**Kick-off: AC servomotor with holding brake, 140 mm frame**

Machine builders who buy through our dealers need a motor that drives an axis directly and holds it when power fails. We expect to build 1,200 a year. It is a middle-priced product: cost counts, but a stopped machine costs the customer more.

**Ratings**
- 27 Nm at standstill, 21 Nm at 2,000 rpm, and 81 Nm for 2 s in every 20. It must turn smoothly at creeping speed.
- 330 V winding, fed from a 560 V link. The existing amplifier gives 14 A continuously and 45 A peak, and reads a resolver and thermistors.
- With power off, the shaft holds at least 30 Nm without free play. The brake closes by itself when its supply fails. That supply is 24 V ±10 %, 1.5 A at most.
- The shaft end carries 650 N across its middle and 125 N along it. Bearings last 20,000 h.

**Surroundings**
- Air up to 40 °C, with no fan or coolant. Protection to IP64.

**Must fit**
- Flange with the bolt circle and spigot of FF165: four 11 mm holes on a 165 mm circle, and a spigot 130 j6, 3.5 mm high.
- Shaft end 24 k6 × 50 mm with an 8 mm key and an M8 centre thread.
- Existing M23 cables, six-contact for power and twelve-contact for signals, both leaving on the same side.
- The machine's pocket is 155 mm square. On the cable side there is 120 mm from the axis to the receptacle's tip. The depth behind the mounting face is 410 mm.
- 25 kg at most, since one fitter with a hoist changes it.

**Service**
- A dealer's workshop must be able to replace and reset the angle sensor without drawing the rotor, and to change bearings with ordinary tools.

Processes and suppliers are open.

**Design reasoning**

**Torque out of a 140 mm square**

The frame fixes the width, so torque has to come from length. I take a stator core 120 mm outside, 76 mm in the bore and 156 mm long, round a 75 mm rotor. That leaves 0.5 mm of air. At 27 Nm the shear on the rotor's surface is 27 / (2π × 0.0375² × 0.156) = 20 kPa, and 59 kPa at 81 Nm. A 120 mm core would save 36 mm but need 25 kPa continuously. With no fan I would rather spend the length, because the pocket has it.

Six poles suit this diameter. Four poles would put half as much flux again through the stator's back iron. Its 7 mm would grow to 10.5 mm, taken out of slots only 13.4 mm deep. With six poles I use 18 slots and nine coils, each spanning three slots. A coil has 34 turns of two 1.0 mm wires, which is 53 mm² of copper. I estimate 2.35 Nm per ampere cold and 2.2 hot. The back-EMF at 2,000 rpm is then 2.35 × 209 / √3 = 284 V between lines, which leaves 46 V under 330 V. At 21 Nm the winding's resistance takes √3 × 9.6 × 0.8 = 13 V of that; its inductive drop is still to be worked out. Standstill torque takes 27 / 2.2 = 12.3 A. Peak torque should take about 40 A, as the iron begins to saturate.

One slot per pole and phase cogs strongly, once per 20° slot pitch, and the brief wants smooth creeping. Skewing the stator would twist every slot and its insulation. I split the rotor into six rings instead, each stepped a sixth of a slot pitch from the last. One core segment serves all six places: it has six keyways at different angles to its poles, and each ring uses another of them on the shaft's single key. The rotor's flux is steady, so the segments can be solid pressed iron. At 7,200 a year a powder die makes keyways, magnet ribs and lightening holes in one stroke. Each 24 g magnet pulls outwards with 0.024 × 209² × 0.035 = 37 N at full speed. Glue and a glass band hold it.

The stator sheets number some 370,000 a year, which calls for a progressive die. They are 0.5 mm electrical steel with a bonding varnish. The slots are lined and closed with PPSU channels, hot-formed from film.

**Getting the heat out**

The copper is the main heater. Three coils in series make about 0.8 Ω hot, so standstill gives 3 × 12.3² × 0.8 = 360 W. Nearly all of it must cross from core to housing, so I want metal contact over the full seat. The core is 0.2 mm larger than its bore and drops in with the housing at 180 °C. At 130 °C aluminium has outgrown steel by about 0.15 mm, so some 0.05 mm of grip remains. I estimate that this still holds far more than 81 Nm. A key only lines up the sheets and clocks the stack.

The housing could be a casting closed at the rear. A finned extrusion in 6063 has thinner fins and no draft, and it is open at both ends for wiring. It carries ten fins a side, and the wall over the stator is 8 mm. Seat and both registers are bored in one set-up, because they set the air gap. The two end shields need bosses, pockets and ribs, so they are gravity die castings in A356. At 1,200 a year a pressure die would be hard to repay. They carry draft, and 1.5 mm of stock on machined faces.

**A brake with no play**

The usual spring-applied brake has a friction disc on a splined hub. With only 0.05 mm of play at 22 mm radius the held shaft would rock 0.13°. The brief rules that out. I choose a permanent-magnet brake: a ring magnet pulls a steel armature on to two ring-shaped poles, and a 24 V coil cancels the pull. A flat spring, riveted to the armature and screwed to a keyed hub, carries the torque and draws the armature back 0.3 mm. Nothing slides in the torque path.

I estimate 3,000 N of pull. Less 240 N of spring, at a friction factor of 0.35 and a mean radius of 41 mm, that holds 2,760 × 0.35 × 0.041, a good 39 Nm. The poles and armature are S235, which carries flux well, with hardened friction faces. The outer pole stands 0.03 mm proud so that it always bears.

At the rear the brake would be easier to wire, but holding torque would twist the whole shaft and cross both housing joints. I put it on the inside of the front shield, where the torque goes straight into the flange. Its inner pole also clamps the front bearing. The price is a pair of leads that must pass the stator, in a groove of the extrusion.

**Shaft and bearings**

The front bearing is a 6206 and takes the thrust; a 6205 floats at the rear under a wave washer. Their centres are 296.5 mm apart, and the side load acts 41 mm ahead of the front one, which therefore carries 650 × 337.5 / 296.5 = 740 N. Along the shaft, 125 N of load, 140 N from the washer and up to 180 N left in the released brake can add up. I put the equivalent load at about 1.2 kN. Against a rating of about 20 kN, fatigue life is (20 / 1.2)³ × 10⁶ / 120,000 = 39,000 h. Grease is likely to decide, so both have high-temperature polyurea and FKM seals.

The shaft is C45 in one piece. At the output keyway a 20 mm round remains inside the 24 mm end, and 81 Nm gives 52 MPa of shear there. The side load adds 650 × 25 / 1,360 = 12 MPa of bending at the shoulder. The key's flanks see 6,750 N on 32 × 3 mm, or 70 MPa.

**Wiring, assembly and service**

The power receptacle sits on the housing and is wired while both ends are open. The signal receptacle sits on the rear shield. In-line plugs for thermistors and brake, with slack in their leads, let each shield be held 80 mm off while it is connected. The stator is shrunk in first, then the rear shield goes on. Rotor, brake and front shield go in from the front as one unit.

The resolver comes last, under a 72 mm cap with three screws. Its rotor is keyed for rough zero, and slots in its stator's flange give the fine setting. Changing bearings or brake means taking the resolver off and drawing the front end with the rotor.

**Against the brief**

- 27, 21 and 81 Nm: to be tested, including the speed up to which 81 Nm is available.
- Amplifier: 12.3 A and about 40 A by estimate, within 14 and 45 A; to be tested. So are its reading of the resolver and thermistors, and the insulation on the 560 V link.
- Smooth creeping: skewed through one full slot pitch; to be tested.
- Holding 30 Nm: 39 Nm by calculation when cold, and an estimated 37 Nm hot. Each brake is to be tested to 36 Nm after running in. A friction factor below 0.28 would miss 30 Nm when hot, so the faces must stay free of oil.
- No free play: to be tested. The spring has none as long as its four screws grip by friction, which leaves the hub's key fit. There 0.05 mm of play, at 15 mm radius, would rock the shaft 0.19°, so before release the hub must also be bonded to the shaft with retaining compound. It then comes off only with heat, which has to be kept from the magnets.
- Closing by itself: met by estimate. The magnet pulls 560 N across the open gap, against 240 N of spring at most.
- Brake supply: met in current, 26 W / 24 V = 1.1 A, or 1.2 A at 26.4 V, of 1.5 A; release over ±10 % is to be tested.
- Shaft loads: met. On the full 24 mm section 81 Nm gives 30 MPa. With a notch factor of 3 on this and the bending, √(36² + 3 × 90²) = 160 MPa, against some 230 MPa of endurance for normalised C45.
- 20,000 h: met for fatigue. Grease life is to be tested, since I expect the rear bearing at about 108 °C at rated load in 40 °C air. This is the design's weakest point: before release that life must be worked out from the grease maker's data, and if it falls short the bearing needs another grease or a cooler seat.
- Cooling without a fan: to be tested in a heat run. Thermistors in the winding switch at 150 °C.
- IP64: a lip seal, three O-rings and two gaskets; to be tested.
- Flange, shaft end and M23 interfaces: met in size, with four 11 mm holes on 165 mm, a spigot 130 × 3.5 mm, a 24 × 50 mm end with 8 mm key and M8, and six and twelve contacts on one side. The spigot's j6 has still to be specified.
- Pocket: met. The body is 140 mm square in 155 mm, the power receptacle reaches 104 mm of 120 mm from the axis, and the cap screws end 371 mm of 410 mm behind the face.
- 25 kg: met at about 22 kg, estimated.
- Sensor service: met. The resolver draws out to the rear with the rotor in place, and its slots allow 12° each way.
- Bearing change: missed. The pressed collar ahead of the front bearing leaves no edge to pull on, so the shaft has to be pressed out of both. The magnets also drag the rotor sideways as it comes out, so it needs guiding. They pull it back in as well, while hands part the brake's plug with the shield 80 mm off. Fingers can be crushed there, so before release we must supply a guide that moves the rotor by a screw and is stiff enough to carry the shaft at both ends until the magnets are clear of the core. That is a special tool where the brief asks for ordinary ones, so the buyer has to agree to it.
- Cost: not costed.

One more thin place: the M5 threads in the housing have only 1.5 mm of metal outside them, so tightening torque must be controlled. The model still lacks the retaining compound at the brake's hub, the guide for the rotor, the spigot's j6 and a tightening torque for these threads.

design.py (build123d, millimetres) builds the pieces and their assembly, and ends with product, the parts list, where each made piece names the folder of its shop programs. Its other words: bodies: what moves as one, the first standing still; joins: how the copies of a body hold; joints: a tree, each at 0 in the pose drawn; after: joints that move first; holds_by: the pair that keeps a setting, or hand, or load; stops: copies that meet at the end of a range; cables: drawn only; order: each copy with the way it comes from, and how far; show: about six seconds of the product at work; bends: pressed aside as the other moves; in_place: wound, tied or threaded where it sits; yearly: how many are made in a year; spec: the ratings, loads, sizes and flows of such a product; drives: what moves each axis; tools: tool points with their payload. Part 1 of 2:

FILE: design.py
"""AC servomotor with holding brake: 140 mm frame, 27 Nm, 2000 rpm, 330 V, six poles, resolver."""
import math

from build123d import *

# Pieces are drawn along Z, which runs from the flange face to the rear; X points to the connectors, Y up.
# A name that ends in _Z is a distance behind the flange face. A contour lists (diameter, z, chamfer).

# Frame section
FRAME = 140
HALF = FRAME / 2
BAND = 88  # across the fins of one side
TUBE_D = 136
FIN, FIN_PITCH, FINS, EDGE_FIN = 2.4, 9.3, 8, 2.6
FIN_R, RECESS_R = 0.6, 5
LAND_DROP = 2.5  # the screw lands lie under the fin tips
LAND_FROM = FIN_PITCH * (FINS - 1) / 2
CORNER_FLAT = 70  # from the axis to the floor of a corner recess
TIE_ALONG, TIE_OUT = 38, 63.5
UPPER_TIES = [(i * TIE_ALONG, j * TIE_OUT) for i, j in ((1, 1), (-1, 1), (-1, -1), (1, -1))]
SIDE_TIES = [(y, x) for x, y in UPPER_TIES]
TIES = sorted(UPPER_TIES + SIDE_TIES, key=lambda p: math.atan2(p[1], p[0]))
TIE_M, TIE_THREAD = 5, 16
LEAD_IN = 0.5

# Metric threads: pitch, tap drill, clearance hole, head and key of ISO 4762
PITCH = {2.5: 0.45, 3: 0.5, 4: 0.7, 5: 0.8, 8: 1.25}
TAP_DRILL = {2.5: 2.05, 3: 2.5, 4: 3.3, 5: 4.2, 8: 6.8}
CLEAR = {2.5: 2.7, 3: 3.4, 4: 4.5, 5: 5.5}
HEAD = {2.5: (4.5, 2), 3: (5.5, 2.5), 4: (7, 3), 5: (8.5, 4)}
RUN_OUT = 3  # pitches drilled past a blind thread

FLANGE_T, FLANGE_CORNER_D, FLANGE_BLEND = 15, 186, 10
BOLT_CIRCLE, BOLT_HOLE = 165, 11
SPIGOT_D, SPIGOT_BORE, SPIGOT_H = 130, 118, 3.5
FACE_RECESS = 1.5  # inside the spigot, so that a hub on the shaft's shoulder runs clear of shield and seal
FRONT_DEPTH, FRONT_WALL = 26, 8
POCKET_D, POCKET_RIB, POCKET_R = (74, 114), 8, 5
TIE_SINK_D, TIE_SINK = 10, 6
DRAFT, FLANGE_DRAFT, CORE_DRAFT = 0.6, 1.5, 2  # on the ribs, round the flange, in hollows
CAST_STOCK = 1.5  # on machined faces

# Housing and its two registers
HOUSING_L = 298
REAR_Z = FLANGE_T + HOUSING_L
RAW_BORE, ENTRY_BORE, REAR_BORE = 116, 124, 118  # as extruded; bored before and behind the stator's seat
# Two extruded grooves run down the bore where the wall is thick: one guides the stator's key into the hot housing, the other takes the brake leads
KEY_GROOVE_W, STATOR_KEY_ANGLE, LEAD_GROOVE_W, LEAD_GROOVE_ANGLE, BORE_GROOVE_TO = 3.3, 140, 6, -54, 62.3
REGISTER_D, REGISTER_PLAY, REGISTER_DEPTH = 126, 0.1, 12
RING_BORE, RING_CORD = 123, 2
GROOVE_D, GROOVE_W, GROOVE_AT = 123, 3, 3
DOWEL_D, DOWEL_L, DOWEL_R, DOWEL_ANGLE, DOWEL_PLAY, DOWEL_SEAT = 3, 10, 66.6, 45, 0.1, 2.98

# Rear shield, measured from the housing's end
PLATE_T, SIDE_LUG_H, RIB_H, POT_H = 10, 23, 47, 53
POT_D, POT_EDGE = 135.5, 0.6
RIB_TIP, LUG_STEP, LUG_DROP = 2.5, 0.3, 1.6
PAD_W, PAD_X = 50, 70.2
REAR_REGISTER, POT_BORE, POT_FLOOR = 9, 117, 6
BOSS_D, BOSS_FOOT_D, CAST_R = 63, 72, 3
WEB_T, WEB_FROM, WEB_ANGLE = 4, 14, 60
EARTH_R, EARTH_BOSS_D, EARTH_AT, EARTH_M, EARTH_THREAD = 46, 10, 6, 4, 9  # a second such boss carries the thermistors' socket
THROAT_D, RESOLVER_SEAT = 38, 35
CAP_D, CAP_T, CAP_CIRCLE, CAP_M, CAP_THREAD = 72, 2.28, 64, 3, 7.5
CAP_RING_BORE, CAP_RING_CORD = 55, 1.5
CAP_GROOVE_D, CAP_GROOVE_W, CAP_GROOVE_DEPTH = CAP_RING_BORE + CAP_RING_CORD, 2, 1.15
LABEL_D, FILM = 26, 0.1
RATING_PLATE = (9, 70)

# Connectors: M23 x 1 receptacles on a flange of 26, screws on a square of 19.8
POWER_Z, SIGNAL_Z = 286, 342
SEAT_X, SEAT_W, SEAT_L = 66.5, 42, 32  # the flat for the power connector
LEAD_HOLE, LEAD_BUSH = 18, (17.9, 16, 8)
SOCKET_FLANGE, SOCKET_SCREWS, SOCKET_M, SOCKET_THREAD = 26, 19.8, 2.5, 4.5  # blind, so that no water passes the gasket
BARREL_D, BARREL_BORE, BARREL_NOSE_D, BARREL_PITCH = 23, 18, 21, 1
GASKET_T, GASKET_FITTED = 1, 0.8
FOOT_T, POWER_BASE_H, POWER_BASE_D, SIGNAL_BASE_H, SIGNAL_BASE_D = 3.5, 23, 25.5, 6.6, 23.4
POWER_BARREL_H, SIGNAL_BARREL_H, POWER_THREAD_TO, SIGNAL_THREAD_FROM = 14, 16.2, 9, 5.5
BARREL_RING_BORE, BARREL_RING_CORD, BARREL_RING_AT = 20.4, 1.5, 2.9
INSERT_L, CONTACT_TAIL, CONTACT_L = 9, 3, 19

# Stator: 18 slots, nine coils of 34 turns over three slots each, in star
CORE_D, CORE_BORE, CORE_L, CORE_Z = 120, 76, 156, 99
CORE_SHRINK = 0.2  # 85 MPa in the cold housing; at 130 C, 0.05 is left and holds 1000 Nm and 17 kN; at 180 C a cold core has 0.25 of play
STATOR_SHEET = 0.5  # with its insulating coat
SLOTS, TOOTH, SLOT_MOUTH, SLOT_LIP, SLOT_TOP, SLOT_FLOOR, SLOT_R = 18, 6.8, 3, 38.9, 39.6, 53, 1.5
SLOT_PITCH = 360 / SLOTS
STATOR_KEY_W, NOTCH_DEPTH, NOTCH_R = 3, 1.4, 0.25  # the key lines the sheets up and clocks the stack; the shrink fit carries the torque
LINER_T, WEDGE_T, WEDGE_R, WEDGE_LAP, CUFF = 0.35, 0.35, 0.4, 4, 3  # the creepage from wire to iron is the lap, or at the ends the cuff
COILS, COIL_SPAN = SLOTS // 2, 3 * SLOT_PITCH
# A coil's 53 mm2 of copper have 107 mm2 in the slot, and 95 or more all through the end turn
COIL_NECK, COIL_HEAD, COIL_R, COIL_TAPE = 7, 14, 2.4, 0.2
INNER_TIER, OUTER_TIER = (39, 47.6), (47.8, 56.4)  # radii of the end turns, over the tape
NECK_BACK, NECK_AHEAD = 3.8, 9.4  # an end turn's reach to each side of its slot's middle
TIER_END, CROSSING = 5.7, 8.2  # degrees
OVERHANG = CUFF + COIL_NECK + COIL_HEAD
WINDING_Z = CORE_Z + CORE_L + OVERHANG

# Rotor: six rings of six magnets, stepped through one slot pitch
POLES, MAGNET_RINGS, MAGNET_T, MAGNET_ARC = 6, 6, 4, 50
MAGNET_L, POLE_PITCH = CORE_L / MAGNET_RINGS, 360 / POLES
YOKE_D, YOKE_BORE, YOKE_HOLE, YOKE_HOLE_L, YOKE_HOLE_CIRCLE = 66, 34, 6, 13, 51
MAGNET_RIB, MAGNET_PLAY = 1, 0.3  # the ribs between the magnets: their height, and the degrees of play in a pocket
# Each ring sits on the shaft's one key by another of its six keyways, which gives the skew
YOKE_KEYWAYS = [(k + 0.5) * POLE_PITCH + (k - (MAGNET_RINGS - 1) / 2) * SLOT_PITCH / MAGNET_RINGS for k in range(MAGNET_RINGS)]
TAPE_T, BALANCE_D, BALANCE_T = 0.5, 70, 6
COLLAR_PRESS = 0.05
CLIP_D, CLIP_T, CLIP_GROOVE_D, CLIP_GROOVE_W, CLIP_LAND = 39, 1.5, 32.3, 1.6, 3  # DIN 471
CLIP_GROOVES = CORE_Z - BALANCE_T - CLIP_T, CORE_Z + CORE_L + BALANCE_T + 0.5  # the stack bears on the front clip; the rear one clears the longest stack
YOKE_SEAT_TO = CLIP_GROOVES[1] + CLIP_GROOVE_W + CLIP_LAND

# Bearings (bore, inner ring, outside, width), seal and wave washer
FRONT_BEARING, REAR_BEARING = (30, 40.3, 62, 16), (25, 33.6, 52, 15)
FRONT_BEARING_Z, REAR_BEARING_Z, K5 = 8, 305, 0.01
# Shims to DIN 988, picked in steps of 0.1: one sets the brake's gap, the other the clamp on the outer ring
GAP_SHIM, CLAMP_SHIM, SHIM_T = (42, 30.1), (61.9, 50), 0.5
SHIM_Z = FRONT_BEARING_Z + FRONT_BEARING[3]
HUB_Z = SHIM_Z + SHIM_T
COLLAR_D, SEAL_D, SEAL_W, SEAL_STOP_D, SEAL_PRESS = 40, 52, 5, 48, 0.2
WAVE_D, WAVE_BORE, WAVE_T, WAVES, WAVE_ROOM, WAVE_SQUEEZE = 51.5, 44, 0.6, 4, 2.4, 0.3
WAVE_Z = REAR_BEARING_Z + REAR_BEARING[3]

# Permanent-magnet brake. Shut, 3000 N of pull less 240 of spring bear on the outer pole, and once worn in on both, at a mean radius of 41. The hardened faces are run in
# and tested to 36 Nm: they hold 39 Nm at a friction of 0.35, 37 when hot, and the motor's 27 Nm down to a friction of 0.26.
# The coil's 840 ampere-turns leave under 180 N of pull from 21.6 to 26.4 V and 20 to 100 C; unpowered, 560 N pull across the gap
BRAKE_D, BRAKE_BORE, BRAKE_FLANGE_D, BRAKE_FLANGE_T, BRAKE_L = 106, 46, 123, 7, 30
INNER_POLE_D, OUTER_POLE_BORE, BYPASS_D, POLE_BACK = 66, 96, 69, 5.4
INNER_FACE_BORE, INNER_FACE_STEP, OUTER_FACE_D, OUTER_FACE_STEP = 52, 1.5, 105, 4  # the poles narrow to their faces, which gathers the flux
POLE_STEP = 0.03  # +0.01/0: the outer pole stands proud, so it still bears when the bearing's clamp dishes the flange
BRAKE_MAGNET_D, BRAKE_MAGNET_BORE, BRAKE_MAGNET_T = 105, 83, 2.5
POLE_SPACER_T, POLE_SPACER_NOSE, POLE_SPACER_PLAY = 2.6, 3, 0.25
BRAKE_COIL_L, BRAKE_COIL_PLAY = 14.5, 0.4
LEAD_SLOT_W, LEAD_SLOT_DEPTH, LEAD_SLOT_PLAY, BRAKE_LEAD_ANGLE = 6, 10, 0.2, 180  # open to the pole's face, for the coil's nose
BRAKE_CIRCLE, BRAKE_ANGLE, BRAKE_M, BRAKE_THREAD = 114, 30, 4, 10
POLE_CIRCLE, POLE_M, POLE_SINK_D = 75, 3, 6.9
OUTER_POLE_Z = FRONT_DEPTH + BRAKE_FLANGE_T + POLE_SPACER_T
ARMATURE_Z = FRONT_DEPTH + BRAKE_L
ARMATURE_T, BRAKE_GAP = 8, 0.3
SPRING_D, SPRING_BORE, SPRING_T, SPRING_POINTS = 92, 58, 0.76, 4  # 800 N a mm
SPRING_Z = ARMATURE_Z + ARMATURE_T
HUB_D, HUB_PLAY, HUB_NOSE_D, HUB_NOSE, HUB_L = 44, 0.1, 40, 2, 46
RIVET_D, RIVET_HOLE, RIVET_CIRCLE, RIVET_GRIP, RIVET_ROOM = 4, 4.1, 75, 4, 8
GUARD_D, GUARD_BORE, GUARD_L, GUARD_PLAY = 110, 107, 21, 0.2  # the sleeve that keeps the leads off armature and hub
GUARD_Z = ARMATURE_Z - OUTER_FACE_STEP

# Resolver
RESOLVER_D, RESOLVER_FLANGE_T, RESOLVER_BODY_D, RESOLVER_L = 52, 3, 37, 19
RESOLVER_ROTOR_D, RESOLVER_BORE, RESOLVER_GAP, SLIP = 20, 12, 0.3, 0.03
RESOLVER_CIRCLE, RESOLVER_M, RESOLVER_THREAD, RESOLVER_SLOT = 44.5, 3, 6.5, 24  # the rotor's key sets zero roughly, the slots finely
RESOLVER_NOTCH = 18  # in the flange, for the leads
HEADER, HEADER_R, HEADER_PRESS = (5, 12, 4), 15.5, 0.04  # each half of its six-way connector
RESOLVER_END_Z = REAR_Z + RESOLVER_SEAT + RESOLVER_FLANGE_T
RESOLVER_Z = RESOLVER_END_Z - RESOLVER_L
SPACER_Z, SPACER_D = WAVE_Z + 1, 18

# Shaft: end 24 k6 x 50 to DIN 748, M8 and M5 centres to DIN 332, keys to DIN 6885 A
END_D, END_L, END_M, END_THREAD, END_CENTRE_D = 24, 50, 8, 19, 12
TAIL_D, TAIL_M, TAIL_THREAD, TAIL_CENTRE_D, SHAFT_EDGE = 31, 5, 16, 8.1, 0.3
TAIL_END_Z = RESOLVER_END_Z - 0.5  # inside the resolver's rotor, so that the tail screw clamps it
KEYS = {8: (7, 4, 3.3), 5: (5, 3, 2.3), 3: (3, 1.8, 1.4)}  # width: height, depth in the shaft, depth in the hub
KEY_EDGE, KEY_PRESS = 0.2, 0.03  # the shaft's keyways are P9
# Each key: the diameter of its seat, its middle, width and length
OUTPUT_KEY, HUB_KEY = (END_D, -END_L / 2, 8, 40), (FRONT_BEARING[0], 46, 8, 28)
CORE_KEY, RESOLVER_KEY = (YOKE_BORE, CORE_Z + CORE_L / 2, 5, 166), (RESOLVER_BORE, RESOLVER_Z + 8, 3, 12)

ON = (Align.CENTER, Align.CENTER, Align.MIN)
UNDER = (Align.CENTER, Align.CENTER, Align.MAX)
CUT = Mode.SUBTRACT


def polar(r, angle):
    return r * math.cos(math.radians(angle)), r * math.sin(math.radians(angle))


def circle_of(d, count, first=0):
    return [polar(d / 2, first + k * 360 / count) for k in range(count)]


def slope(angle):
    return math.tan(math.radians(angle))


def contour(*corners):
    """The closed half section of a turned piece as (diameter, z), with its chamfers cut."""
    points = []
    for before, (d, z, *size), after in zip(corners[-1:] + corners[:-1], corners, corners[1:] + corners[:1]):
        for other in (before, after) if size else ():
            share = size[0] / math.hypot((other[0] - d) / 2, other[1] - z)
            points.append((d + (other[0] - d) * share, z + (other[1] - z) * share))
        if not size:
            points.append((d, z))
    return points


def bush(d, bore, length, edge=LEAD_IN):
    return contour((bore, 0, edge), (d, 0, edge), (d, length, edge), (bore, length, edge))


def half_section(points):
    with BuildSketch(Plane.XZ, mode=Mode.PRIVATE) as section:
        with BuildLine():
            Polyline([(d / 2, z) for d, z in points], close=True)
        make_face()
    return section.sketch


def ring_section(d, bore, z0, z1):
    return half_section([(bore, z0), (d, z0), (d, z1), (bore, z1)])


def drilled(d, depth):
    """A blind hole with the drill's point, down from z = 0."""
    return Solid.revolve(half_section([(0, 0), (d, 0), (d, -depth), (0, -depth - 0.3 * d)]).face(), 360, Axis.Z)


def tapped(m, depth):
    """A blind thread in its drilled hole, down from z = 0."""
    core, floor = TAP_DRILL[m], depth + RUN_OUT * PITCH[m]
    points = [(0, 0), (m, 0), (m, -depth), (core, -depth), (core, -floor), (0, -floor - 0.3 * core)]
    return Solid.revolve(half_section(points).face(), 360, Axis.Z)


def from_rear(points, z):
    return [Location((x, y, z)) for x, y in points]


def from_front(points, z):
    return [Location((x, y, z), (180, 0, 0)) for x, y in points]


def from_side(x, z, points=((0, 0),)):
    return [Location((x, 0, z), (0, 90, 0)) * Pos(u, v) for u, v in points]


BOLTS = circle_of(BOLT_CIRCLE, 4, 45)
DOWEL = [polar(DOWEL_R, DOWEL_ANGLE)]
EARTH = [polar(EARTH_R, WEB_ANGLE)]
WEB_BOSSES = [*EARTH, polar(EARTH_R, -WEB_ANGLE)]
CAP_SCREWS = circle_of(CAP_CIRCLE, 3)
RESOLVER_SCREWS = circle_of(RESOLVER_CIRCLE, 3, WEB_ANGLE)
BRAKE_SCREWS = circle_of(BRAKE_CIRCLE, 6, BRAKE_ANGLE)
POLE_SCREWS = circle_of(POLE_CIRCLE, 6)
HUB_SCREWS, ARMATURE_RIVETS = circle_of(RIVET_CIRCLE, SPRING_POINTS), circle_of(RIVET_CIRCLE, SPRING_POINTS, 180 / SPRING_POINTS)
SOCKET_HOLES = circle_of(SOCKET_SCREWS * math.sqrt(2), 4, 45)
POWER_PINS = circle_of(11, 6, 30)
SIGNAL_PINS = circle_of(12, 9) + circle_of(4.6, 3, 60)
SLOT_ANGLES = [(k + 0.5) * SLOT_PITCH for k in range(SLOTS)]
COIL_ANGLES = SLOT_ANGLES[::2]


# ---------------------------------------------------------------- housing, shields and cap

def recess_corners(sketch):
    """The eight hollow corners where a recess's floor meets its walls."""
    r = math.hypot(BAND / 2, CORNER_FLAT * math.sqrt(2) - BAND / 2)
    return [v for v in sketch.vertices() if abs(math.hypot(v.X, v.Y) - r) < 0.001]


def housing_section():
    with BuildSketch() as section:
        Circle(TUBE_D / 2)
        with PolarLocations(0, 2, 45, 180):
            Rectangle(2 * CORNER_FLAT, BAND / 3)
        with PolarLocations(0, 2, 0, 180):
            with GridLocations(FIN_PITCH, 0, FINS, 1):
                Rectangle(FIN, FRAME)
            with GridLocations(BAND - EDGE_FIN, 0, 2, 1):
                Rectangle(EDGE_FIN, FRAME)
            with GridLocations(BAND / 2 + LAND_FROM, 0, 2, 1):
                Rectangle(BAND / 2 - LAND_FROM, FRAME - 2 * LAND_DROP)
        fillet([v for v in section.vertices() if max(abs(v.X), abs(v.Y)) > HALF - 0.001], FIN_R)
        fillet(recess_corners(section), RECESS_R)
        Circle(RAW_BORE / 2, mode=CUT)
        for width, angle in ((KEY_GROOVE_W, STATOR_KEY_ANGLE), (LEAD_GROOVE_W, LEAD_GROOVE_ANGLE)):
            RectangleRounded(BORE_GROOVE_TO, width, width / 3, angle, (Align.MIN, Align.CENTER), CUT)
    return section.sketch


SEAT_FROM, SEAT_TO = CORE_Z - FLANGE_T, CORE_Z + CORE_L - FLANGE_T
REGISTER = [(REGISTER_D + 1.2, 0), (REGISTER_D, 1.5), (REGISTER_D, REGISTER_DEPTH)]
HOUSING_FRONT = [*REGISTER, (ENTRY_BORE, REGISTER_DEPTH), (ENTRY_BORE, SEAT_FROM - 6), (CORE_D, SEAT_FROM - 1)]
HOUSING_REAR = [(d, HOUSING_L - z) for d, z in [*REGISTER, (REAR_BORE + 2, REGISTER_DEPTH), (REAR_BORE, REGISTER_DEPTH + 1)]]


def make_housing():
    section = housing_section()
    at = POWER_Z - FLANGE_T
    with BuildPart() as housing:
        extrude(section, HOUSING_L)
        shoulder = [(CORE_D, SEAT_TO), (REAR_BORE, SEAT_TO)]
        revolve(half_section([(0, 0), *HOUSING_FRONT, *shoulder, *HOUSING_REAR[::-1], (0, HOUSING_L)]), Axis.Z, mode=CUT)
        with Locations(*from_front(TIES, 0), *from_rear(TIES, HOUSING_L)):
            add(tapped(TIE_M, TIE_THREAD), mode=CUT)
        with Locations(*from_front(DOWEL, 0), *from_rear(DOWEL, HOUSING_L)):
            add(drilled(DOWEL_D + DOWEL_PLAY, DOWEL_L / 2 + 1), mode=CUT)
        with Locations(*from_side(SEAT_X, at)):
            Box(SEAT_L, SEAT_W, HALF, align=ON, mode=CUT)
            Cylinder(LEAD_HOLE / 2, HALF / 2, align=UNDER, mode=CUT)
            with Locations(*SOCKET_HOLES):
                add(tapped(SOCKET_M, SOCKET_THREAD), mode=CUT)
    return housing.part


PLUG_D = REGISTER_D - REGISTER_PLAY
FRONT_FACE = [(SPIGOT_D - 2 * LEAD_IN, -SPIGOT_H), (SPIGOT_D, LEAD_IN - SPIGOT_H), (SPIGOT_D, 0), (FLANGE_CORNER_D + 2, 0)]
FRONT_SEAL_SEAT = [(SPIGOT_BORE + 2 * LEAD_IN, -SPIGOT_H), (SPIGOT_BORE, LEAD_IN - SPIGOT_H), (SPIGOT_BORE, FACE_RECESS), (SEAL_D + 1, FACE_RECESS),
                   (SEAL_D, FACE_RECESS + 0.8), (SEAL_D, FACE_RECESS + SEAL_W), (SEAL_STOP_D, FACE_RECESS + SEAL_W)]
FRONT_REGISTER = [(PLUG_D - 2, FRONT_DEPTH), (PLUG_D, FRONT_DEPTH - 1), (PLUG_D, FLANGE_T), (FLANGE_CORNER_D + 2, FLANGE_T)]
FRONT_BEARING_SEAT = [(FRONT_BEARING[2] + 2 * LEAD_IN, FRONT_DEPTH), (FRONT_BEARING[2], FRONT_DEPTH - LEAD_IN),
                      (FRONT_BEARING[2], FRONT_BEARING_Z), (SEAL_STOP_D, FRONT_BEARING_Z)]


def front_pocket(depth):
    """One of six pockets; the ribs between them take the brake screws."""
    with BuildPart(mode=Mode.PRIVATE) as pocket:
        with BuildSketch() as sector:
            Circle(POCKET_D[1] / 2)
            Circle(POCKET_D[0] / 2, mode=CUT)
            with Locations((POCKET_RIB, 0)):
                Polygon((0, 0), polar(FRAME, -BRAKE_ANGLE), polar(FRAME, BRAKE_ANGLE), align=None, mode=Mode.INTERSECT)
            fillet(sector.vertices(), POCKET_R)
        extrude(amount=depth, taper=CORE_DRAFT)
        fillet(pocket.edges().group_by(Axis.Z)[-1], CAST_R)
    return pocket.part


def front_casting():
    top, low = FRONT_DEPTH + CAST_STOCK, -SPIGOT_H - CAST_STOCK
    pocket = front_pocket(top - FRONT_WALL)
    with BuildPart() as casting:
        with BuildSketch(Plane.XY.offset(-CAST_STOCK)) as flange:
            Rectangle(FRAME, FRAME)
            Circle(FLANGE_CORNER_D / 2, mode=Mode.INTERSECT)
            fillet(flange.vertices(), FLANGE_BLEND)
        extrude(amount=FLANGE_T + 2 * CAST_STOCK, taper=FLANGE_DRAFT)
        with BuildSketch(Plane.XY.offset(FLANGE_T)):
            Circle(REGISTER_D / 2 + CAST_STOCK + 0.5)
        extrude(amount=top - FLANGE_T, taper=CORE_DRAFT)
        outer, inner = SPIGOT_D + 2 * CAST_STOCK, SPIGOT_BORE - 2 * CAST_STOCK
        revolve(half_section([(inner, low), (outer, low), (outer + 1, 0), (inner - 1, 0)]), Axis.Z)
        fillet([root for root in casting.edges().filter_by_position(Axis.Z, -SPIGOT_H, FRONT_DEPTH) if root.is_closed], CAST_R / 2)
        with Locations(*[Location((0, 0, top), (180, 0, 2 * BRAKE_ANGLE * k)) for k in range(len(BRAKE_SCREWS))]):
            add(pocket, mode=CUT)
    return casting.part


def make_front_shield():
    casting = front_casting()
    far, top, low = FLANGE_CORNER_D + 2, 2 * FRONT_DEPTH, -FRONT_DEPTH
    with BuildPart() as shield:
        add(casting)
        turned = [(0, low), (far, low), *FRONT_FACE[::-1], *FRONT_SEAL_SEAT, *FRONT_BEARING_SEAT[::-1], *FRONT_REGISTER, (far, top), (0, top)]
        revolve(half_section(turned), Axis.Z, mode=CUT)
        revolve(ring_section(FRAME, GROOVE_D, FLANGE_T + GROOVE_AT, FLANGE_T + GROOVE_AT + GROOVE_W), Axis.Z, mode=CUT)
        with Locations(*from_front(BOLTS, 0)):
            Hole(BOLT_HOLE / 2, FRONT_DEPTH)
        with Locations(*from_front(TIES, 0)):
            CounterBoreHole(CLEAR[TIE_M] / 2, TIE_SINK_D / 2, TIE_SINK, FRONT_DEPTH)
        with Locations(*from_rear(BRAKE_SCREWS, FRONT_DEPTH)):
            add(tapped(BRAKE_M, BRAKE_THREAD), mode=CUT)
        with Locations(*from_rear(DOWEL, FLANGE_T)):
            add(drilled(DOWEL_SEAT, DOWEL_L / 2 + 1), mode=CUT)
    return shield.part


WAVE_SEAT = WAVE_Z + WAVE_ROOM - REAR_Z
PLATE_CORNER_D = 2 * math.ceil(math.hypot(HALF, BAND / 2))
REAR_PLUG = [(PLUG_D - 2, -REAR_REGISTER), (PLUG_D, 1 - REAR_REGISTER), (PLUG_D, 0), (PLATE_CORNER_D + 2, 0)]
REAR_BEARING_SEAT = [(REAR_BEARING[2] + SLIP + 1.6, -REAR_REGISTER), (REAR_BEARING[2] + SLIP, 0.8 - REAR_REGISTER),
                     (REAR_BEARING[2] + SLIP, WAVE_SEAT), (THROAT_D, WAVE_SEAT)]
REAR_RESOLVER_SEAT = [(RESOLVER_D + 0.6, POT_H), (RESOLVER_D, POT_H - 0.3), (RESOLVER_D, RESOLVER_SEAT), (THROAT_D, RESOLVER_SEAT)]
POT_RIM = [(POT_D - 2 * POT_EDGE, POT_H), (POT_D + 2, POT_H - POT_EDGE - 1)]


def rear_casting():
    parting = Plane.XY.offset(-CAST_STOCK)
    top, low, floor = POT_H + CAST_STOCK, -REAR_REGISTER - CAST_STOCK, POT_H - POT_FLOOR
    lean = (RIB_H + CAST_STOCK) * slope(DRAFT)
    rib, edge = RIB_TIP + 2 * lean, BAND / 2 - LUG_STEP
    root = LAND_FROM - rib / 2
    with BuildPart() as casting:
        with BuildSketch(parting) as plate:
            with PolarLocations(0, 2, 0, 180):
                Rectangle(FRAME, BAND)
            with PolarLocations(0, 2, 45, 180):
                Rectangle(2 * CORNER_FLAT, BAND / 3)
            fillet(recess_corners(plate), RECESS_R)
        extrude(amount=PLATE_T + CAST_STOCK, taper=DRAFT)
        with BuildSketch(parting):
            Circle(POT_D / 2 + top * slope(DRAFT))
        extrude(amount=top + CAST_STOCK, taper=DRAFT)
        # ribs on three sides, in line with the fins
        for turn in (0, 90):
            with BuildSketch(parting.rotated((0, 0, turn))):
                with GridLocations(FIN_PITCH, 0, FINS - 2, 1):
                    Rectangle(rib, FRAME)
            extrude(amount=RIB_H + CAST_STOCK, taper=DRAFT)
        # long screw lugs above and below, each between two ribs, with the floor of the corner recess
        flat, land = CORNER_FLAT * math.sqrt(2) - edge, HALF - LUG_DROP
        with BuildSketch(parting):
            Polygon((root, TIE_ALONG - 2), (flat + 1, TIE_ALONG - 2), (flat + 1, edge - 1), (edge, flat), (edge, HALF), (edge - rib, HALF), (edge - rib, land),
                    (root + rib, land), (root + rib, HALF), (root, HALF), align=None)
            mirror(about=Plane.YZ)
            mirror(about=Plane.XZ)
        extrude(amount=RIB_H + CAST_STOCK, dir=(0, 0, 1), taper=DRAFT)
        # short lugs at the sides
        with BuildSketch(parting):
            with GridLocations(0, edge + root, 1, 2):
                Rectangle(FRAME, edge - root)
        extrude(amount=SIDE_LUG_H + CAST_STOCK, taper=DRAFT)
        # pad of the signal connector
        with BuildSketch(parting):
            Rectangle(PAD_X + CAST_STOCK + lean, PAD_W, align=(Align.MIN, Align.CENTER))
        extrude(amount=RIB_H + CAST_STOCK, taper=DRAFT)
        plug = REGISTER_D + 2 * CAST_STOCK
        revolve(half_section([(0, low), (plug, low), (plug + 1, 0), (0, 0)]), Axis.Z)
        fillet([foot for foot in casting.edges().filter_by_position(Axis.Z, -REAR_REGISTER, 0) if foot.is_closed], CAST_R / 2)
        # the wiring room round the bearing boss, with three webs, and bosses for the earth lug and the thermistors' socket
        with BuildSketch(Plane.XZ) as room:
            Polygon((BOSS_D / 2, low), (POT_BORE / 2, low), (POT_BORE / 2 - (floor - low) * slope(CORE_DRAFT / 2), floor), (BOSS_FOOT_D / 2, floor), align=None)
            fillet(room.vertices().group_by(Axis.Y)[-1], CAST_R)
        revolve(axis=Axis.Z, mode=CUT)
        with BuildSketch(Plane.XY.offset(floor + 1)):
            with PolarLocations((BOSS_D + POT_BORE) / 4, 3, WEB_ANGLE):
                Rectangle((POT_BORE - BOSS_D) / 2 + WEB_T, WEB_T + 2 * (floor - WEB_FROM) * slope(CORE_DRAFT))
        extrude(amount=WEB_FROM - floor - 1, taper=CORE_DRAFT)
        with BuildSketch(Plane.XY.offset(floor + 1)):
            with Locations(*WEB_BOSSES):
                Circle(EARTH_BOSS_D / 2 + (floor - EARTH_AT) * slope(CORE_DRAFT))
        extrude(amount=EARTH_AT - CAST_STOCK - floor - 1, taper=CORE_DRAFT)
        # the bore is cored from the round end; the boss stays solid at its tip, where it is fed
        seat, throat, step = RESOLVER_D - 2 * CAST_STOCK, THROAT_D - 2 * CAST_STOCK, RESOLVER_SEAT + CAST_STOCK
        revolve(half_section(contour((0, top), (seat, top), (seat - 1.4, step, 2), (throat, step), (throat - 4, WEB_FROM, CAST_R), (0, WEB_FROM))), Axis.Z, mode=CUT)
    return casting.part


def make_rear_shield():
    casting = rear_casting()
    far, at = PLATE_CORNER_D + 2, SIGNAL_Z - REAR_Z
    with BuildPart() as shield:
        add(casting)
        turned = [(0, -POT_H), (far, -POT_H), *REAR_PLUG[::-1], *REAR_BEARING_SEAT, *REAR_RESOLVER_SEAT[::-1], *POT_RIM, (far, 2 * POT_H), (0, 2 * POT_H)]
        revolve(half_section(turned), Axis.Z, mode=CUT)
        revolve(ring_section(FRAME, GROOVE_D, -GROOVE_AT - GROOVE_W, -GROOVE_AT), Axis.Z, mode=CUT)
        revolve(ring_section(CAP_GROOVE_D + CAP_GROOVE_W, CAP_GROOVE_D - CAP_GROOVE_W, POT_H - CAP_GROOVE_DEPTH, POT_H), Axis.Z, mode=CUT)
        with Locations(*from_rear(TIES, RIB_H)):
            Hole(CLEAR[TIE_M] / 2)
        with Locations(*from_rear(CAP_SCREWS, POT_H)):
            add(tapped(CAP_M, CAP_THREAD), mode=CUT)
        with Locations(*from_rear(RESOLVER_SCREWS, RESOLVER_SEAT)):
            add(tapped(RESOLVER_M, RESOLVER_THREAD), mode=CUT)
        with Locations(*from_front(DOWEL, 0)):
            add(drilled(DOWEL_SEAT, DOWEL_L / 2 + 1), mode=CUT)
        with Locations(*from_front(WEB_BOSSES, EARTH_AT)):
            Cylinder(EARTH_BOSS_D / 2 + 1, 2 * CAST_STOCK, align=ON, mode=CUT)
        with Locations(*from_front(EARTH, EARTH_AT)):
            add(tapped(EARTH_M, EARTH_THREAD), mode=CUT)
        with Locations(*from_side(PAD_X, at)):
            Box(2 * POT_H, PAD_W + 2, HALF, align=ON, mode=CUT)
            Cylinder(LEAD_HOLE / 2, PAD_X, align=UNDER, mode=CUT)
            with Locations(*SOCKET_HOLES):
                add(tapped(SOCKET_M, SOCKET_THREAD), mode=CUT)
    return shield.part


def make_cap():
    with BuildPart() as cap:
        Cylinder(CAP_D / 2, CAP_T, align=ON)
        with Locations(*CAP_SCREWS):
            Hole(CLEAR[CAP_M] / 2)
    return cap.part


def make_warning_label():
    with BuildPart() as label:
        Cylinder(LABEL_D / 2, FILM, align=ON)
    return label.part


def make_rating_plate():
    with BuildPart() as label:
        Box(*RATING_PLATE, FILM, align=ON)
    return label.part


# ---------------------------------------------------------------- stator

def slot_half(x, inset=0.0):
    """Half the width of a slot between parallel teeth, x from the axis."""
    return x * slope(SLOT_PITCH / 2) - (TOOTH / 2 + inset) / math.cos(math.radians(SLOT_PITCH / 2))


def slot_section(start, inset=0.0):
    """A slot along +X from start to its floor, inset from the iron."""
    floor = SLOT_FLOOR - inset
    with BuildSketch(mode=Mode.PRIVATE) as slot:
        Polygon((start, -slot_half(start, inset)), (floor, -slot_half(floor, inset)), (floor, slot_half(floor, inset)), (start, slot_half(start, inset)), align=None)
        fillet(slot.vertices().group_by(Axis.X)[-1], SLOT_R - inset)
    return slot.sketch


SLOT_NECK = [(CORE_BORE / 2 - 1, SLOT_MOUTH / 2), (SLOT_LIP, SLOT_MOUTH / 2), (SLOT_TOP, slot_half(SLOT_TOP))]
NOTCH_W, WEDGE_TO = STATOR_KEY_W - KEY_PRESS, SLOT_TOP + WEDGE_LAP
LINER_L = CORE_L + 2 * CUFF


def make_stator_lamination():
    slot = slot_section(SLOT_TOP)
    with BuildPart() as sheet:
        with BuildSketch():
            Circle((CORE_D + CORE_SHRINK) / 2)
            Circle(CORE_BORE / 2, mode=CUT)
            with PolarLocations(0, SLOTS, SLOT_ANGLES[0]):
                add(slot, mode=CUT)
                Polygon(*[(x, -y) for x, y in SLOT_NECK], *SLOT_NECK[::-1], align=None, mode=CUT)
            with PolarLocations(CORE_D / 2, 1, STATOR_KEY_ANGLE):
                RectangleRounded(2 * NOTCH_DEPTH, NOTCH_W, NOTCH_R, mode=CUT)
        extrude(amount=STATOR_SHEET)
    return sheet.part


def make_stator_key():
    with BuildPart() as key:
        Box(STATOR_KEY_W, STATOR_KEY_W, CORE_L, align=(Align.MIN, Align.CENTER, Align.MIN))
        chamfer(key.edges().filter_by(Axis.Z), KEY_EDGE)
    return key.part


def make_slot_liner():
    outside, inside = slot_section(SLOT_TOP), slot_section(SLOT_LIP, LINER_T)
    with BuildPart() as liner:
        extrude(outside, LINER_L)
        extrude(inside, LINER_L, mode=CUT)
    return liner.part


def wedge_section(inset=0.0):
    """The part of a lined slot that the wedge spans, inset from the wedge's outside."""
    top, side = SLOT_TOP + inset, LINER_T + inset
    with BuildSketch(mode=Mode.PRIVATE) as section:
        Polygon(*[(x, way * slot_half(x, side)) for x, way in ((top, -1), (WEDGE_TO, -1), (WEDGE_TO, 1), (top, 1))], align=None)
        fillet(section.vertices().group_by(Axis.X)[0], WEDGE_R + WEDGE_T - inset)
    return section.sketch


def make_slot_wedge():
    """A channel under the tooth tips, whose legs lap the liner from inside."""
    outside, inside = wedge_section(), wedge_section(WEDGE_T)
    with BuildPart() as wedge:
        extrude(outside, LINER_L)
        extrude(inside, LINER_L, mode=CUT)
    return wedge.part


def end_turn(inset):
    """From the cuffs on: out of one slot into the inner tier, across to the outer tier, and back three slots on; inset from the tape's outside."""
    (a, b), (c, d) = ((near + inset, far - inset) for near, far in (INNER_TIER, OUTER_TIER))
    less, r = math.degrees(inset / b), COIL_R - inset
    first, last = less - TIER_END, COIL_SPAN + TIER_END - less
    before, after = (COIL_SPAN - CROSSING) / 2 + less, (COIL_SPAN + CROSSING) / 2 - less
    top, floor = SLOT_TOP + inset, SLOT_FLOOR - inset
    with BuildPart(mode=Mode.PRIVATE) as turn:
        with BuildSketch(Plane.XY.offset(COIL_NECK + inset)) as tiers:
            with BuildLine():
                arcs = [CenterArc((0, 0), radius, start, end - start) for radius, start, end in ((a, first, after), (c, after, last), (d, last, before), (b, before, first))]
                for arc, following in zip(arcs, arcs[1:] + arcs[:1]):
                    Line(arc @ 1, following @ 0)
            make_face()
            fillet(tiers.vertices(), COIL_R)
        extrude(amount=COIL_HEAD - 2 * inset, dir=(0, 0, 1))
        fillet(turn.edges().group_by(Axis.Z)[-1], r - 0.2)
        for angle, way, (near, far) in ((0, 1, (a, b)), (COIL_SPAN, -1, (c, d))):
            side = Plane.XY.rotated((0, 0, angle))
            with BuildSketch(side) as mouth:
                Polygon(*[(x, k * slot_half(x, inset)) for x, k in ((top, -1), (floor, -1), (floor, 1), (top, 1))], align=None)
                fillet(mouth.vertices(), SLOT_R - inset)
            middle = (near + far) / 2
            with BuildSketch(side.offset(COIL_NECK - COIL_TAPE)) as neck:
                with PolarLocations(middle - 0.1, 1, way * math.degrees((NECK_AHEAD - NECK_BACK) / 2 / middle)):
                    RectangleRounded(far - near - 0.4, NECK_BACK + NECK_AHEAD - 2 * inset, r)
            loft(ruled=True)
            extrude(neck.sketch, COIL_TAPE + inset)
    return turn.part


def make_stator_coil():
    """One coil as the envelope of its turns."""
    turn, bars = end_turn(COIL_TAPE), (wedge_section(WEDGE_T), slot_section(WEDGE_TO, LINER_T))
    with BuildPart() as coil:
        with BuildSketch():
            with PolarLocations(0, 2, 0, 2 * COIL_SPAN):
                add(bars)
        extrude(amount=LINER_L / 2)
        with Locations((0, 0, LINER_L / 2)):
            add(turn)
        mirror(about=Plane.XY)
    return coil.part


def make_rear_coil_tape():
    """Each end turn is taped from cuff to cuff, so two wraps lie between any two phases."""
    outside, inside = end_turn(0), end_turn(COIL_TAPE)
    with BuildPart() as tape:
        add(outside)
        add(inside, mode=CUT)
    return tape.part


def make_front_coil_tape():
    rear = make_rear_coil_tape()
    with BuildPart() as tape:
        add(rear)
        mirror(about=Plane.XY, mode=Mode.REPLACE)
    return tape.part


BEAD = (3, 9, 2.4)  # a sleeved PTC bead, pressed flat by the lacing
PLUG = (5, 9, 10)  # one half of a two-way in-line connector
PLUG_POLES, PLUG_WALL, PLUG_KEY = (5.5, 8.2), 0.8, 1.2


def make_ptc_bead():
    with BuildPart() as bead:
        Box(*BEAD, align=ON)
        fillet(bead.edges().filter_by(Axis.Y), 0.7)
    return bead.part


def plug_nose():
    """The keyed nose of an in-line plug: one corner is cut off."""
    with BuildSketch(Plane.XZ, mode=Mode.PRIVATE) as nose:
        x, top = PLUG[0] / 2 - PLUG_WALL, PLUG[2] - PLUG_WALL
        Polygon((-x, PLUG_WALL), (x, PLUG_WALL), (x, top - PLUG_KEY), (x - PLUG_KEY, top), (-x, top), align=None)
    return nose.sketch


def make_lead_plug():
    nose = plug_nose()
    with BuildPart() as plug:
        Box(*PLUG, align=(Align.CENTER, Align.MIN, Align.MIN))
        extrude(nose, PLUG[1] / 2)
    return plug.part


def make_lead_socket():
    nose = plug_nose()
    with BuildPart() as socket:
        Box(*PLUG, align=(Align.CENTER, Align.MAX, Align.MIN))
        extrude(nose, PLUG[1] / 2, mode=CUT)
    return socket.part


LUG_D, LUG_T, LUG_BARREL_D, LUG_REACH = 8, 0.8, 3.6, 14


def make_earth_lug():
    with BuildPart() as lug:
        with BuildSketch():
            Circle(LUG_D / 2)
            Rectangle(LUG_BARREL_D - 1, LUG_REACH - 1, align=(Align.CENTER, Align.MIN))
            Circle(CLEAR[EARTH_M] / 2 - 0.1, mode=CUT)
        extrude(amount=LUG_T)
        with Locations(Location((0, LUG_REACH, LUG_BARREL_D / 2 + 0.1), (90, 0, 0))):
            Cylinder(LUG_BARREL_D / 2, LUG_REACH / 2, align=ON)
    return lug.part


# ---------------------------------------------------------------- rotor

JOURNAL_D, YOKE_SEAT_D = FRONT_BEARING[0] + K5, YOKE_BORE - SLIP
SHAFT = contour((0, -END_L), (END_D + K5, -END_L, 2 * LEAD_IN), (END_D + K5, 0), (JOURNAL_D, 0, SHAFT_EDGE), (JOURNAL_D, HUB_Z + HUB_L),
                (YOKE_SEAT_D, HUB_Z + HUB_L, SHAFT_EDGE), (YOKE_SEAT_D, YOKE_SEAT_TO, SHAFT_EDGE), (TAIL_D, YOKE_SEAT_TO), (TAIL_D, REAR_BEARING_Z, SHAFT_EDGE),
                (REAR_BEARING[0] + K5, REAR_BEARING_Z), (REAR_BEARING[0] + K5, SPACER_Z, SHAFT_EDGE), (RESOLVER_BORE - SLIP, SPACER_Z),
                (RESOLVER_BORE - SLIP, TAIL_END_Z, LEAD_IN), (0, TAIL_END_Z))
KEYWAYS = [OUTPUT_KEY, HUB_KEY, CORE_KEY, RESOLVER_KEY]
BALANCE_PLATE = bush(BALANCE_D, YOKE_BORE, BALANCE_T)
COLLAR = bush(COLLAR_D, JOURNAL_D - COLLAR_PRESS, FRONT_BEARING_Z)
SPACER = bush(SPACER_D, RESOLVER_BORE, RESOLVER_Z - SPACER_Z)


def key_seat(key):
    """The floor of a keyway in the top of the shaft."""
    d, z, width, length = key
    return Plane((0, d / 2 - KEYS[width][1], z), x_dir=(0, 0, 1), z_dir=(0, 1, 0))


def hub_keyway(key):
    """The width of a hub's keyway, and its reach from the axis."""
    d, z, width, length = key
    return width, d / 2 + KEYS[width][2]


def make_shaft():
    with BuildPart() as shaft:
        revolve(half_section(SHAFT), Axis.Z)
        for z in CLIP_GROOVES:
            revolve(ring_section(CLIP_D, CLIP_GROOVE_D, z, z + CLIP_GROOVE_W), Axis.Z, mode=CUT)
        for end, m, depth, centre in ((from_front([(0, 0)], -END_L), END_M, END_THREAD, END_CENTRE_D), (from_rear([(0, 0)], TAIL_END_Z), TAIL_M, TAIL_THREAD, TAIL_CENTRE_D)):
            with Locations(*end):
                add(tapped(m, depth), mode=CUT)
                Cone(0, centre / 2, centre / 2 / slope(30), align=UNDER, mode=CUT)
        for key in KEYWAYS:
            d, z, width, length = key
            with BuildSketch(key_seat(key)):
                SlotOverall(length, width - KEY_PRESS)
            extrude(amount=width, mode=CUT)
    return shaft.part


def yoke_section(bore):
    """Ribs place the magnets. The holes lower the inertia; they lie under the poles' middles, where no flux crosses."""
    width, reach = hub_keyway(CORE_KEY)
    edge = (MAGNET_ARC + MAGNET_PLAY) / 2
    with BuildSketch(mode=Mode.PRIVATE) as section:
        Circle(YOKE_D / 2 + MAGNET_RIB)
        with PolarLocations(0, POLES):
            Polygon((0, 0), polar(YOKE_D, -edge), polar(YOKE_D, edge), align=None, mode=CUT)
        Circle(YOKE_D / 2)
        Circle(bore / 2, mode=CUT)
        for angle in YOKE_KEYWAYS:
            RectangleRounded(reach, width + 2 * SLIP, 2 * KEY_EDGE, angle, (Align.MIN, Align.CENTER), CUT)
        with PolarLocations(YOKE_HOLE_CIRCLE / 2, POLES):
            SlotOverall(YOKE_HOLE_L, YOKE_HOLE, rotation=90, mode=CUT)
    return section.sketch


def make_rotor_core_segment():
    section = yoke_section(YOKE_BORE)
    with BuildPart() as segment:
        extrude(section, MAGNET_L)
    return segment.part


def make_rotor_magnet():
    with BuildPart() as magnet:
        revolve(ring_section(YOKE_D + 2 * MAGNET_T, YOKE_D, 0, MAGNET_L), Axis.Z, MAGNET_ARC)
    return magnet.part


def make_ring(d, bore, length):
    with BuildPart() as ring:
        Cylinder(d / 2, length, align=ON)
        Hole(bore / 2)
    return ring.part


def make_turned(points):
    with BuildPart() as piece:
        revolve(half_section(points), Axis.Z)
    return piece.part


def make_keyed(points, key):
    with BuildPart() as piece:
        revolve(half_section(points), Axis.Z)
        Box(*hub_keyway(key), max(z for d, z in points), align=(Align.CENTER, Align.MIN, Align.MIN), mode=CUT)
    return piece.part


def make_rotor_band():
    return make_ring(YOKE_D + 2 * (MAGNET_T + TAPE_T), YOKE_D + 2 * MAGNET_T, CORE_L)


def make_balance_plate():
    return make_keyed(BALANCE_PLATE, CORE_KEY)


def make_bearing_collar():
    return make_turned(COLLAR)


def make_resolver_spacer():
    return make_turned(SPACER)


# ---------------------------------------------------------------- brake

PILOT_D, PILOT_L = FRONT_BEARING[2] - 2 * SLIP, FRONT_DEPTH - HUB_Z
INNER_POLE_L, OUTER_POLE_L = BRAKE_L - POLE_STEP, ARMATURE_Z - OUTER_POLE_Z
HUB_FACE = SPRING_Z + SPRING_T + BRAKE_GAP - HUB_Z
INNER_POLE = contour((BRAKE_BORE, -PILOT_L, 2), (PILOT_D, -PILOT_L, 0.3), (PILOT_D, 0), (BRAKE_FLANGE_D, 0, LEAD_IN), (BRAKE_FLANGE_D, BRAKE_FLANGE_T, LEAD_IN),
                     (INNER_POLE_D, BRAKE_FLANGE_T), (INNER_POLE_D, INNER_POLE_L, 0.3), (INNER_FACE_BORE, INNER_POLE_L, 0.3),
                     (INNER_FACE_BORE, BRAKE_L - INNER_FACE_STEP), (BRAKE_BORE, BRAKE_L - INNER_FACE_STEP, 0.3))
POLE_SPACER_D, POLE_SPACER_L = BRAKE_MAGNET_BORE - POLE_SPACER_PLAY, POLE_SPACER_T + POLE_SPACER_NOSE
POLE_SPACER = contour((INNER_POLE_D + POLE_SPACER_PLAY, 0, LEAD_IN), (POLE_SPACER_D, 0, 0.3), (POLE_SPACER_D, POLE_SPACER_T, 0.3), (BYPASS_D - POLE_SPACER_PLAY, POLE_SPACER_T),
                      (BYPASS_D - POLE_SPACER_PLAY, POLE_SPACER_L, 0.3), (INNER_POLE_D + POLE_SPACER_PLAY, POLE_SPACER_L, 0.2))
OUTER_POLE = contour((BYPASS_D, 0, 0.3), (BRAKE_D, 0, 0.3), (BRAKE_D, OUTER_POLE_L - OUTER_FACE_STEP), (OUTER_FACE_D, OUTER_POLE_L - OUTER_FACE_STEP),
                     (OUTER_FACE_D, OUTER_POLE_L, 0.2), (OUTER_POLE_BORE, OUTER_POLE_L, 0.3), (OUTER_POLE_BORE, POLE_BACK), (BYPASS_D, POLE_BACK, 0.3))
ARMATURE = bush(OUTER_FACE_D, HUB_D, ARMATURE_T, 0.3)
GUARD = contour((OUTER_FACE_D + GUARD_PLAY, 0, 0.2), (GUARD_D, 0, LEAD_IN), (GUARD_D, GUARD_L, LEAD_IN), (GUARD_BORE, GUARD_L, LEAD_IN),
                (GUARD_BORE, OUTER_FACE_STEP - 1), (OUTER_FACE_D + GUARD_PLAY, OUTER_FACE_STEP - 1))
HUB = contour((FRONT_BEARING[0], 0, LEAD_IN), (HUB_NOSE_D, 0, 0.2), (HUB_NOSE_D, HUB_NOSE), (HUB_D - HUB_PLAY, HUB_NOSE, LEAD_IN), (HUB_D - HUB_PLAY, HUB_FACE),
              (SPRING_D, HUB_FACE, 0.3), (SPRING_D, HUB_L, LEAD_IN), (FRONT_BEARING[0], HUB_L, LEAD_IN))
ARMATURE_SINK = ARMATURE_T + SPRING_T - RIVET_GRIP
BRAKE_LEAD_Z = GUARD_Z - (LEAD_SLOT_DEPTH - OUTER_FACE_STEP) / 2


def make_brake_inner_pole():
    """Its pilot enters the bearing seat and clamps the outer ring through a shim; its face is ground in one set-up with the outer pole's, a step below it."""
    with BuildPart() as pole:
        revolve(half_section(INNER_POLE), Axis.Z)
        with Locations(*from_front(BRAKE_SCREWS, 0)):
            Hole(CLEAR[BRAKE_M] / 2)
        with Locations(*from_front(POLE_SCREWS, 0)):
            CounterSinkHole(CLEAR[POLE_M] / 2, POLE_SINK_D / 2, counter_sink_angle=90)
    return pole.part


def make_brake_pole_spacer():
    """Not magnetic: it centres the magnet and the outer pole, and keeps the screws' load off the magnet."""
    with BuildPart() as spacer:
        revolve(half_section(POLE_SPACER), Axis.Z)
        with Locations(*POLE_SCREWS):
            Hole(CLEAR[POLE_M] / 2)
    return spacer.part


def make_brake_outer_pole():
    with BuildPart() as pole:
        revolve(half_section(OUTER_POLE), Axis.Z)
        with Locations(*POLE_SCREWS):
            Hole(POLE_M / 2)
        with Locations(Location((0, 0, OUTER_POLE_L), (0, 0, BRAKE_LEAD_ANGLE))):
            Box(BRAKE_D, LEAD_SLOT_W, LEAD_SLOT_DEPTH, align=(Align.MIN, Align.CENTER, Align.MAX), mode=CUT)
    return pole.part


def make_brake_armature():
    with BuildPart() as armature:
        revolve(half_section(ARMATURE), Axis.Z)
        with Locations(*from_front(ARMATURE_RIVETS, 0)):
            CounterBoreHole(RIVET_HOLE / 2, RIVET_ROOM / 2, ARMATURE_SINK)
        with Locations(*HUB_SCREWS):
            Hole(RIVET_ROOM / 2)
    return armature.part

def make_brake_spring():
    """Riveted to the armature and screwed to the hub in turn: it carries the torque, and the closed armature bends it by the gap."""
    with BuildPart() as spring:
        Cylinder(SPRING_D / 2, SPRING_T, align=ON)
        Hole(SPRING_BORE / 2)
        with Locations(*ARMATURE_RIVETS):
            Hole(RIVET_HOLE / 2)
        with Locations(*HUB_SCREWS):
            Hole(CLEAR[BRAKE_M] / 2)
    return spring.part


def make_brake_hub():
    blank = make_keyed(HUB, HUB_KEY)
    with BuildPart() as hub:
        add(blank)
        with Locations(*from_rear(HUB_SCREWS, HUB_L)):
            Hole(BRAKE_M / 2)
        with Locations(*from_rear(ARMATURE_RIVETS, HUB_L)):
            Hole(RIVET_ROOM / 2)
    return hub.part


def make_brake_magnet():
    return make_ring(BRAKE_MAGNET_D, BRAKE_MAGNET_BORE, BRAKE_MAGNET_T)


def make_brake_coil():
    """Its leads leave through a nose of the potting, which slides down the outer pole's slot and clocks it."""
    start = OUTER_POLE_L - POLE_BACK - LEAD_SLOT_DEPTH + LEAD_SLOT_PLAY
    with BuildPart() as coil:
        Cylinder((OUTER_POLE_BORE - BRAKE_COIL_PLAY) / 2, BRAKE_COIL_L, align=ON)
        with Locations(Location((0, 0, start), (0, 0, BRAKE_LEAD_ANGLE))):
            Box(OUTER_FACE_D / 2 - LEAD_SLOT_PLAY, LEAD_SLOT_W - 2 * LEAD_SLOT_PLAY, BRAKE_COIL_L - start, align=(Align.MIN, Align.CENTER, Align.MIN))
        Hole((INNER_POLE_D + BRAKE_COIL_PLAY) / 2)
    return coil.part


def make_lead_guard():
    return make_turned(GUARD)


# ---------------------------------------------------------------- resolver and connectors

def header_nose(tight=0.0):
    """The keyed nose of the resolver's plug: one corner is cut off."""
    with BuildSketch(mode=Mode.PRIVATE) as nose:
        Rectangle(HEADER[0] - 2 * PLUG_WALL + tight, HEADER[1] - 2 * PLUG_WALL + tight)
        chamfer(nose.vertices().group_by(Axis.X)[0].sort_by(Axis.Y)[0], PLUG_KEY)
    return nose.sketch


def make_resolver_stator():
    nose = header_nose()
    with BuildPart() as stator:
        neck = RESOLVER_L - RESOLVER_FLANGE_T
        bore = RESOLVER_ROTOR_D + 2 * RESOLVER_GAP
        revolve(half_section(contour((bore, 0), (RESOLVER_BODY_D, 0, LEAD_IN), (RESOLVER_BODY_D, neck), (RESOLVER_D - SLIP, neck, LEAD_IN),
                                     (RESOLVER_D - SLIP, RESOLVER_L, 0.3), (bore, RESOLVER_L, LEAD_IN))), Axis.Z)
        # slots, in which it is turned to electrical zero, and the leads' notch
        with BuildSketch(Plane.XY.offset(neck)):
            with BuildLine(mode=Mode.PRIVATE):
                path = CenterArc((0, 0), RESOLVER_CIRCLE / 2, -RESOLVER_SLOT / 2, RESOLVER_SLOT)
            with PolarLocations(0, 3, WEB_ANGLE):
                SlotArc(path, RESOLVER_M + 0.2)
            with Locations((RESOLVER_BODY_D / 2 + LEAD_IN, 0)):
                Rectangle(RESOLVER_D, RESOLVER_NOTCH, align=(Align.MIN, Align.CENTER))
        extrude(amount=RESOLVER_FLANGE_T, dir=(0, 0, 1), mode=CUT)
        # the socket faces the cap
        with Locations((HEADER_R, 0, RESOLVER_L)):
            Box(*HEADER, align=ON)
        extrude(Pos(HEADER_R, 0, RESOLVER_L + PLUG_WALL) * nose, HEADER[2], mode=CUT)
    return stator.part


def make_resolver_plug():
    nose = header_nose(HEADER_PRESS)
    with BuildPart() as plug:
        Box(*HEADER, align=ON)
        extrude(nose, PLUG_WALL - HEADER[2])
    return plug.part


def make_resolver_rotor():
    return make_keyed(bush(RESOLVER_ROTOR_D, RESOLVER_BORE, RESOLVER_L, 0.3), RESOLVER_KEY)


def connector_foot():
    with BuildSketch(mode=Mode.PRIVATE) as foot:
        RectangleRounded(SOCKET_FLANGE, SOCKET_FLANGE, (SOCKET_FLANGE - SOCKET_SCREWS) / 2)
        Circle(BARREL_BORE / 2, mode=CUT)
        with Locations(*SOCKET_HOLES):
            Circle(CLEAR[SOCKET_M] / 2, mode=CUT)
    return foot.sketch


def make_connector_gasket():
    foot = connector_foot()
    with BuildPart() as gasket:
        extrude(foot, GASKET_T)
    return gasket.part


def make_power_connector_base():
    foot = connector_foot()
    with BuildPart() as base:
        extrude(foot, FOOT_T)
        step = POWER_BASE_H - 3
        revolve(half_section(contour((BARREL_BORE, FOOT_T), (POWER_BASE_D, FOOT_T), (POWER_BASE_D, step, LEAD_IN), (SIGNAL_BASE_D, step),
                                     (SIGNAL_BASE_D, POWER_BASE_H, 0.3), (BARREL_BORE, POWER_BASE_H))), Axis.Z)
        # flutes for the screw heads
        with Locations(*from_rear(SOCKET_HOLES, FOOT_T)):
            Cylinder(HEAD[SOCKET_M][0] / 2 + 0.4, POWER_BASE_H, align=ON, mode=CUT)
    return base.part


def make_signal_connector_base():
    foot = connector_foot()
    with BuildPart() as base:
        extrude(foot, FOOT_T)
        revolve(half_section(contour((BARREL_BORE, FOOT_T), (SIGNAL_BASE_D, FOOT_T), (SIGNAL_BASE_D, SIGNAL_BASE_H, 0.3), (BARREL_BORE, SIGNAL_BASE_H))), Axis.Z)
    return base.part


def coupling_thread(start, end):
    """The contour of a barrel's M23 x 1 thread, its turns drawn as rings"""
    turn = ((0.1, BARREL_D - BARREL_PITCH), (0.4, BARREL_D), (0.6, BARREL_D), (0.9, BARREL_D - BARREL_PITCH))
    return [(d, start + (k + share) * BARREL_PITCH) for k in range(int((end - start) / BARREL_PITCH)) for share, d in turn]


def make_power_connector_barrel():
    root, end = BARREL_D - BARREL_PITCH, POWER_THREAD_TO
    return make_turned(contour((BARREL_BORE, 0), (root, 0), *coupling_thread(0, end), (BARREL_NOSE_D, end),
                               (BARREL_NOSE_D, POWER_BARREL_H, 0.4), (BARREL_BORE, POWER_BARREL_H, 0.4)))


def make_signal_connector_barrel():
    """With the groove of the ring that keeps the plug's nut from shaking loose."""
    near, far, root = BARREL_RING_AT - 0.9, BARREL_RING_AT + 0.9, BARREL_D - BARREL_PITCH
    groove = [(BARREL_D, near), (BARREL_RING_BORE, near), (BARREL_RING_BORE, far), (root, far)]
    return make_turned(contour((BARREL_BORE, 0), (BARREL_D, 0), *groove, *coupling_thread(SIGNAL_THREAD_FROM, SIGNAL_BARREL_H),
                               (root, SIGNAL_BARREL_H, 0.3), (BARREL_BORE, SIGNAL_BARREL_H, 0.4)))


def make_insert(pins, d):
    with BuildPart() as insert:
        Cylinder(BARREL_BORE / 2, INSERT_L, align=ON)
        # the key, which clocks the cable's plug
        with Locations((0.9 - BARREL_BORE / 2, 0, INSERT_L)):
            Box(1.4, 2, CONTACT_L - CONTACT_TAIL - INSERT_L, align=ON)
        with Locations(*pins):
            Hole(d / 2)
    return insert.part
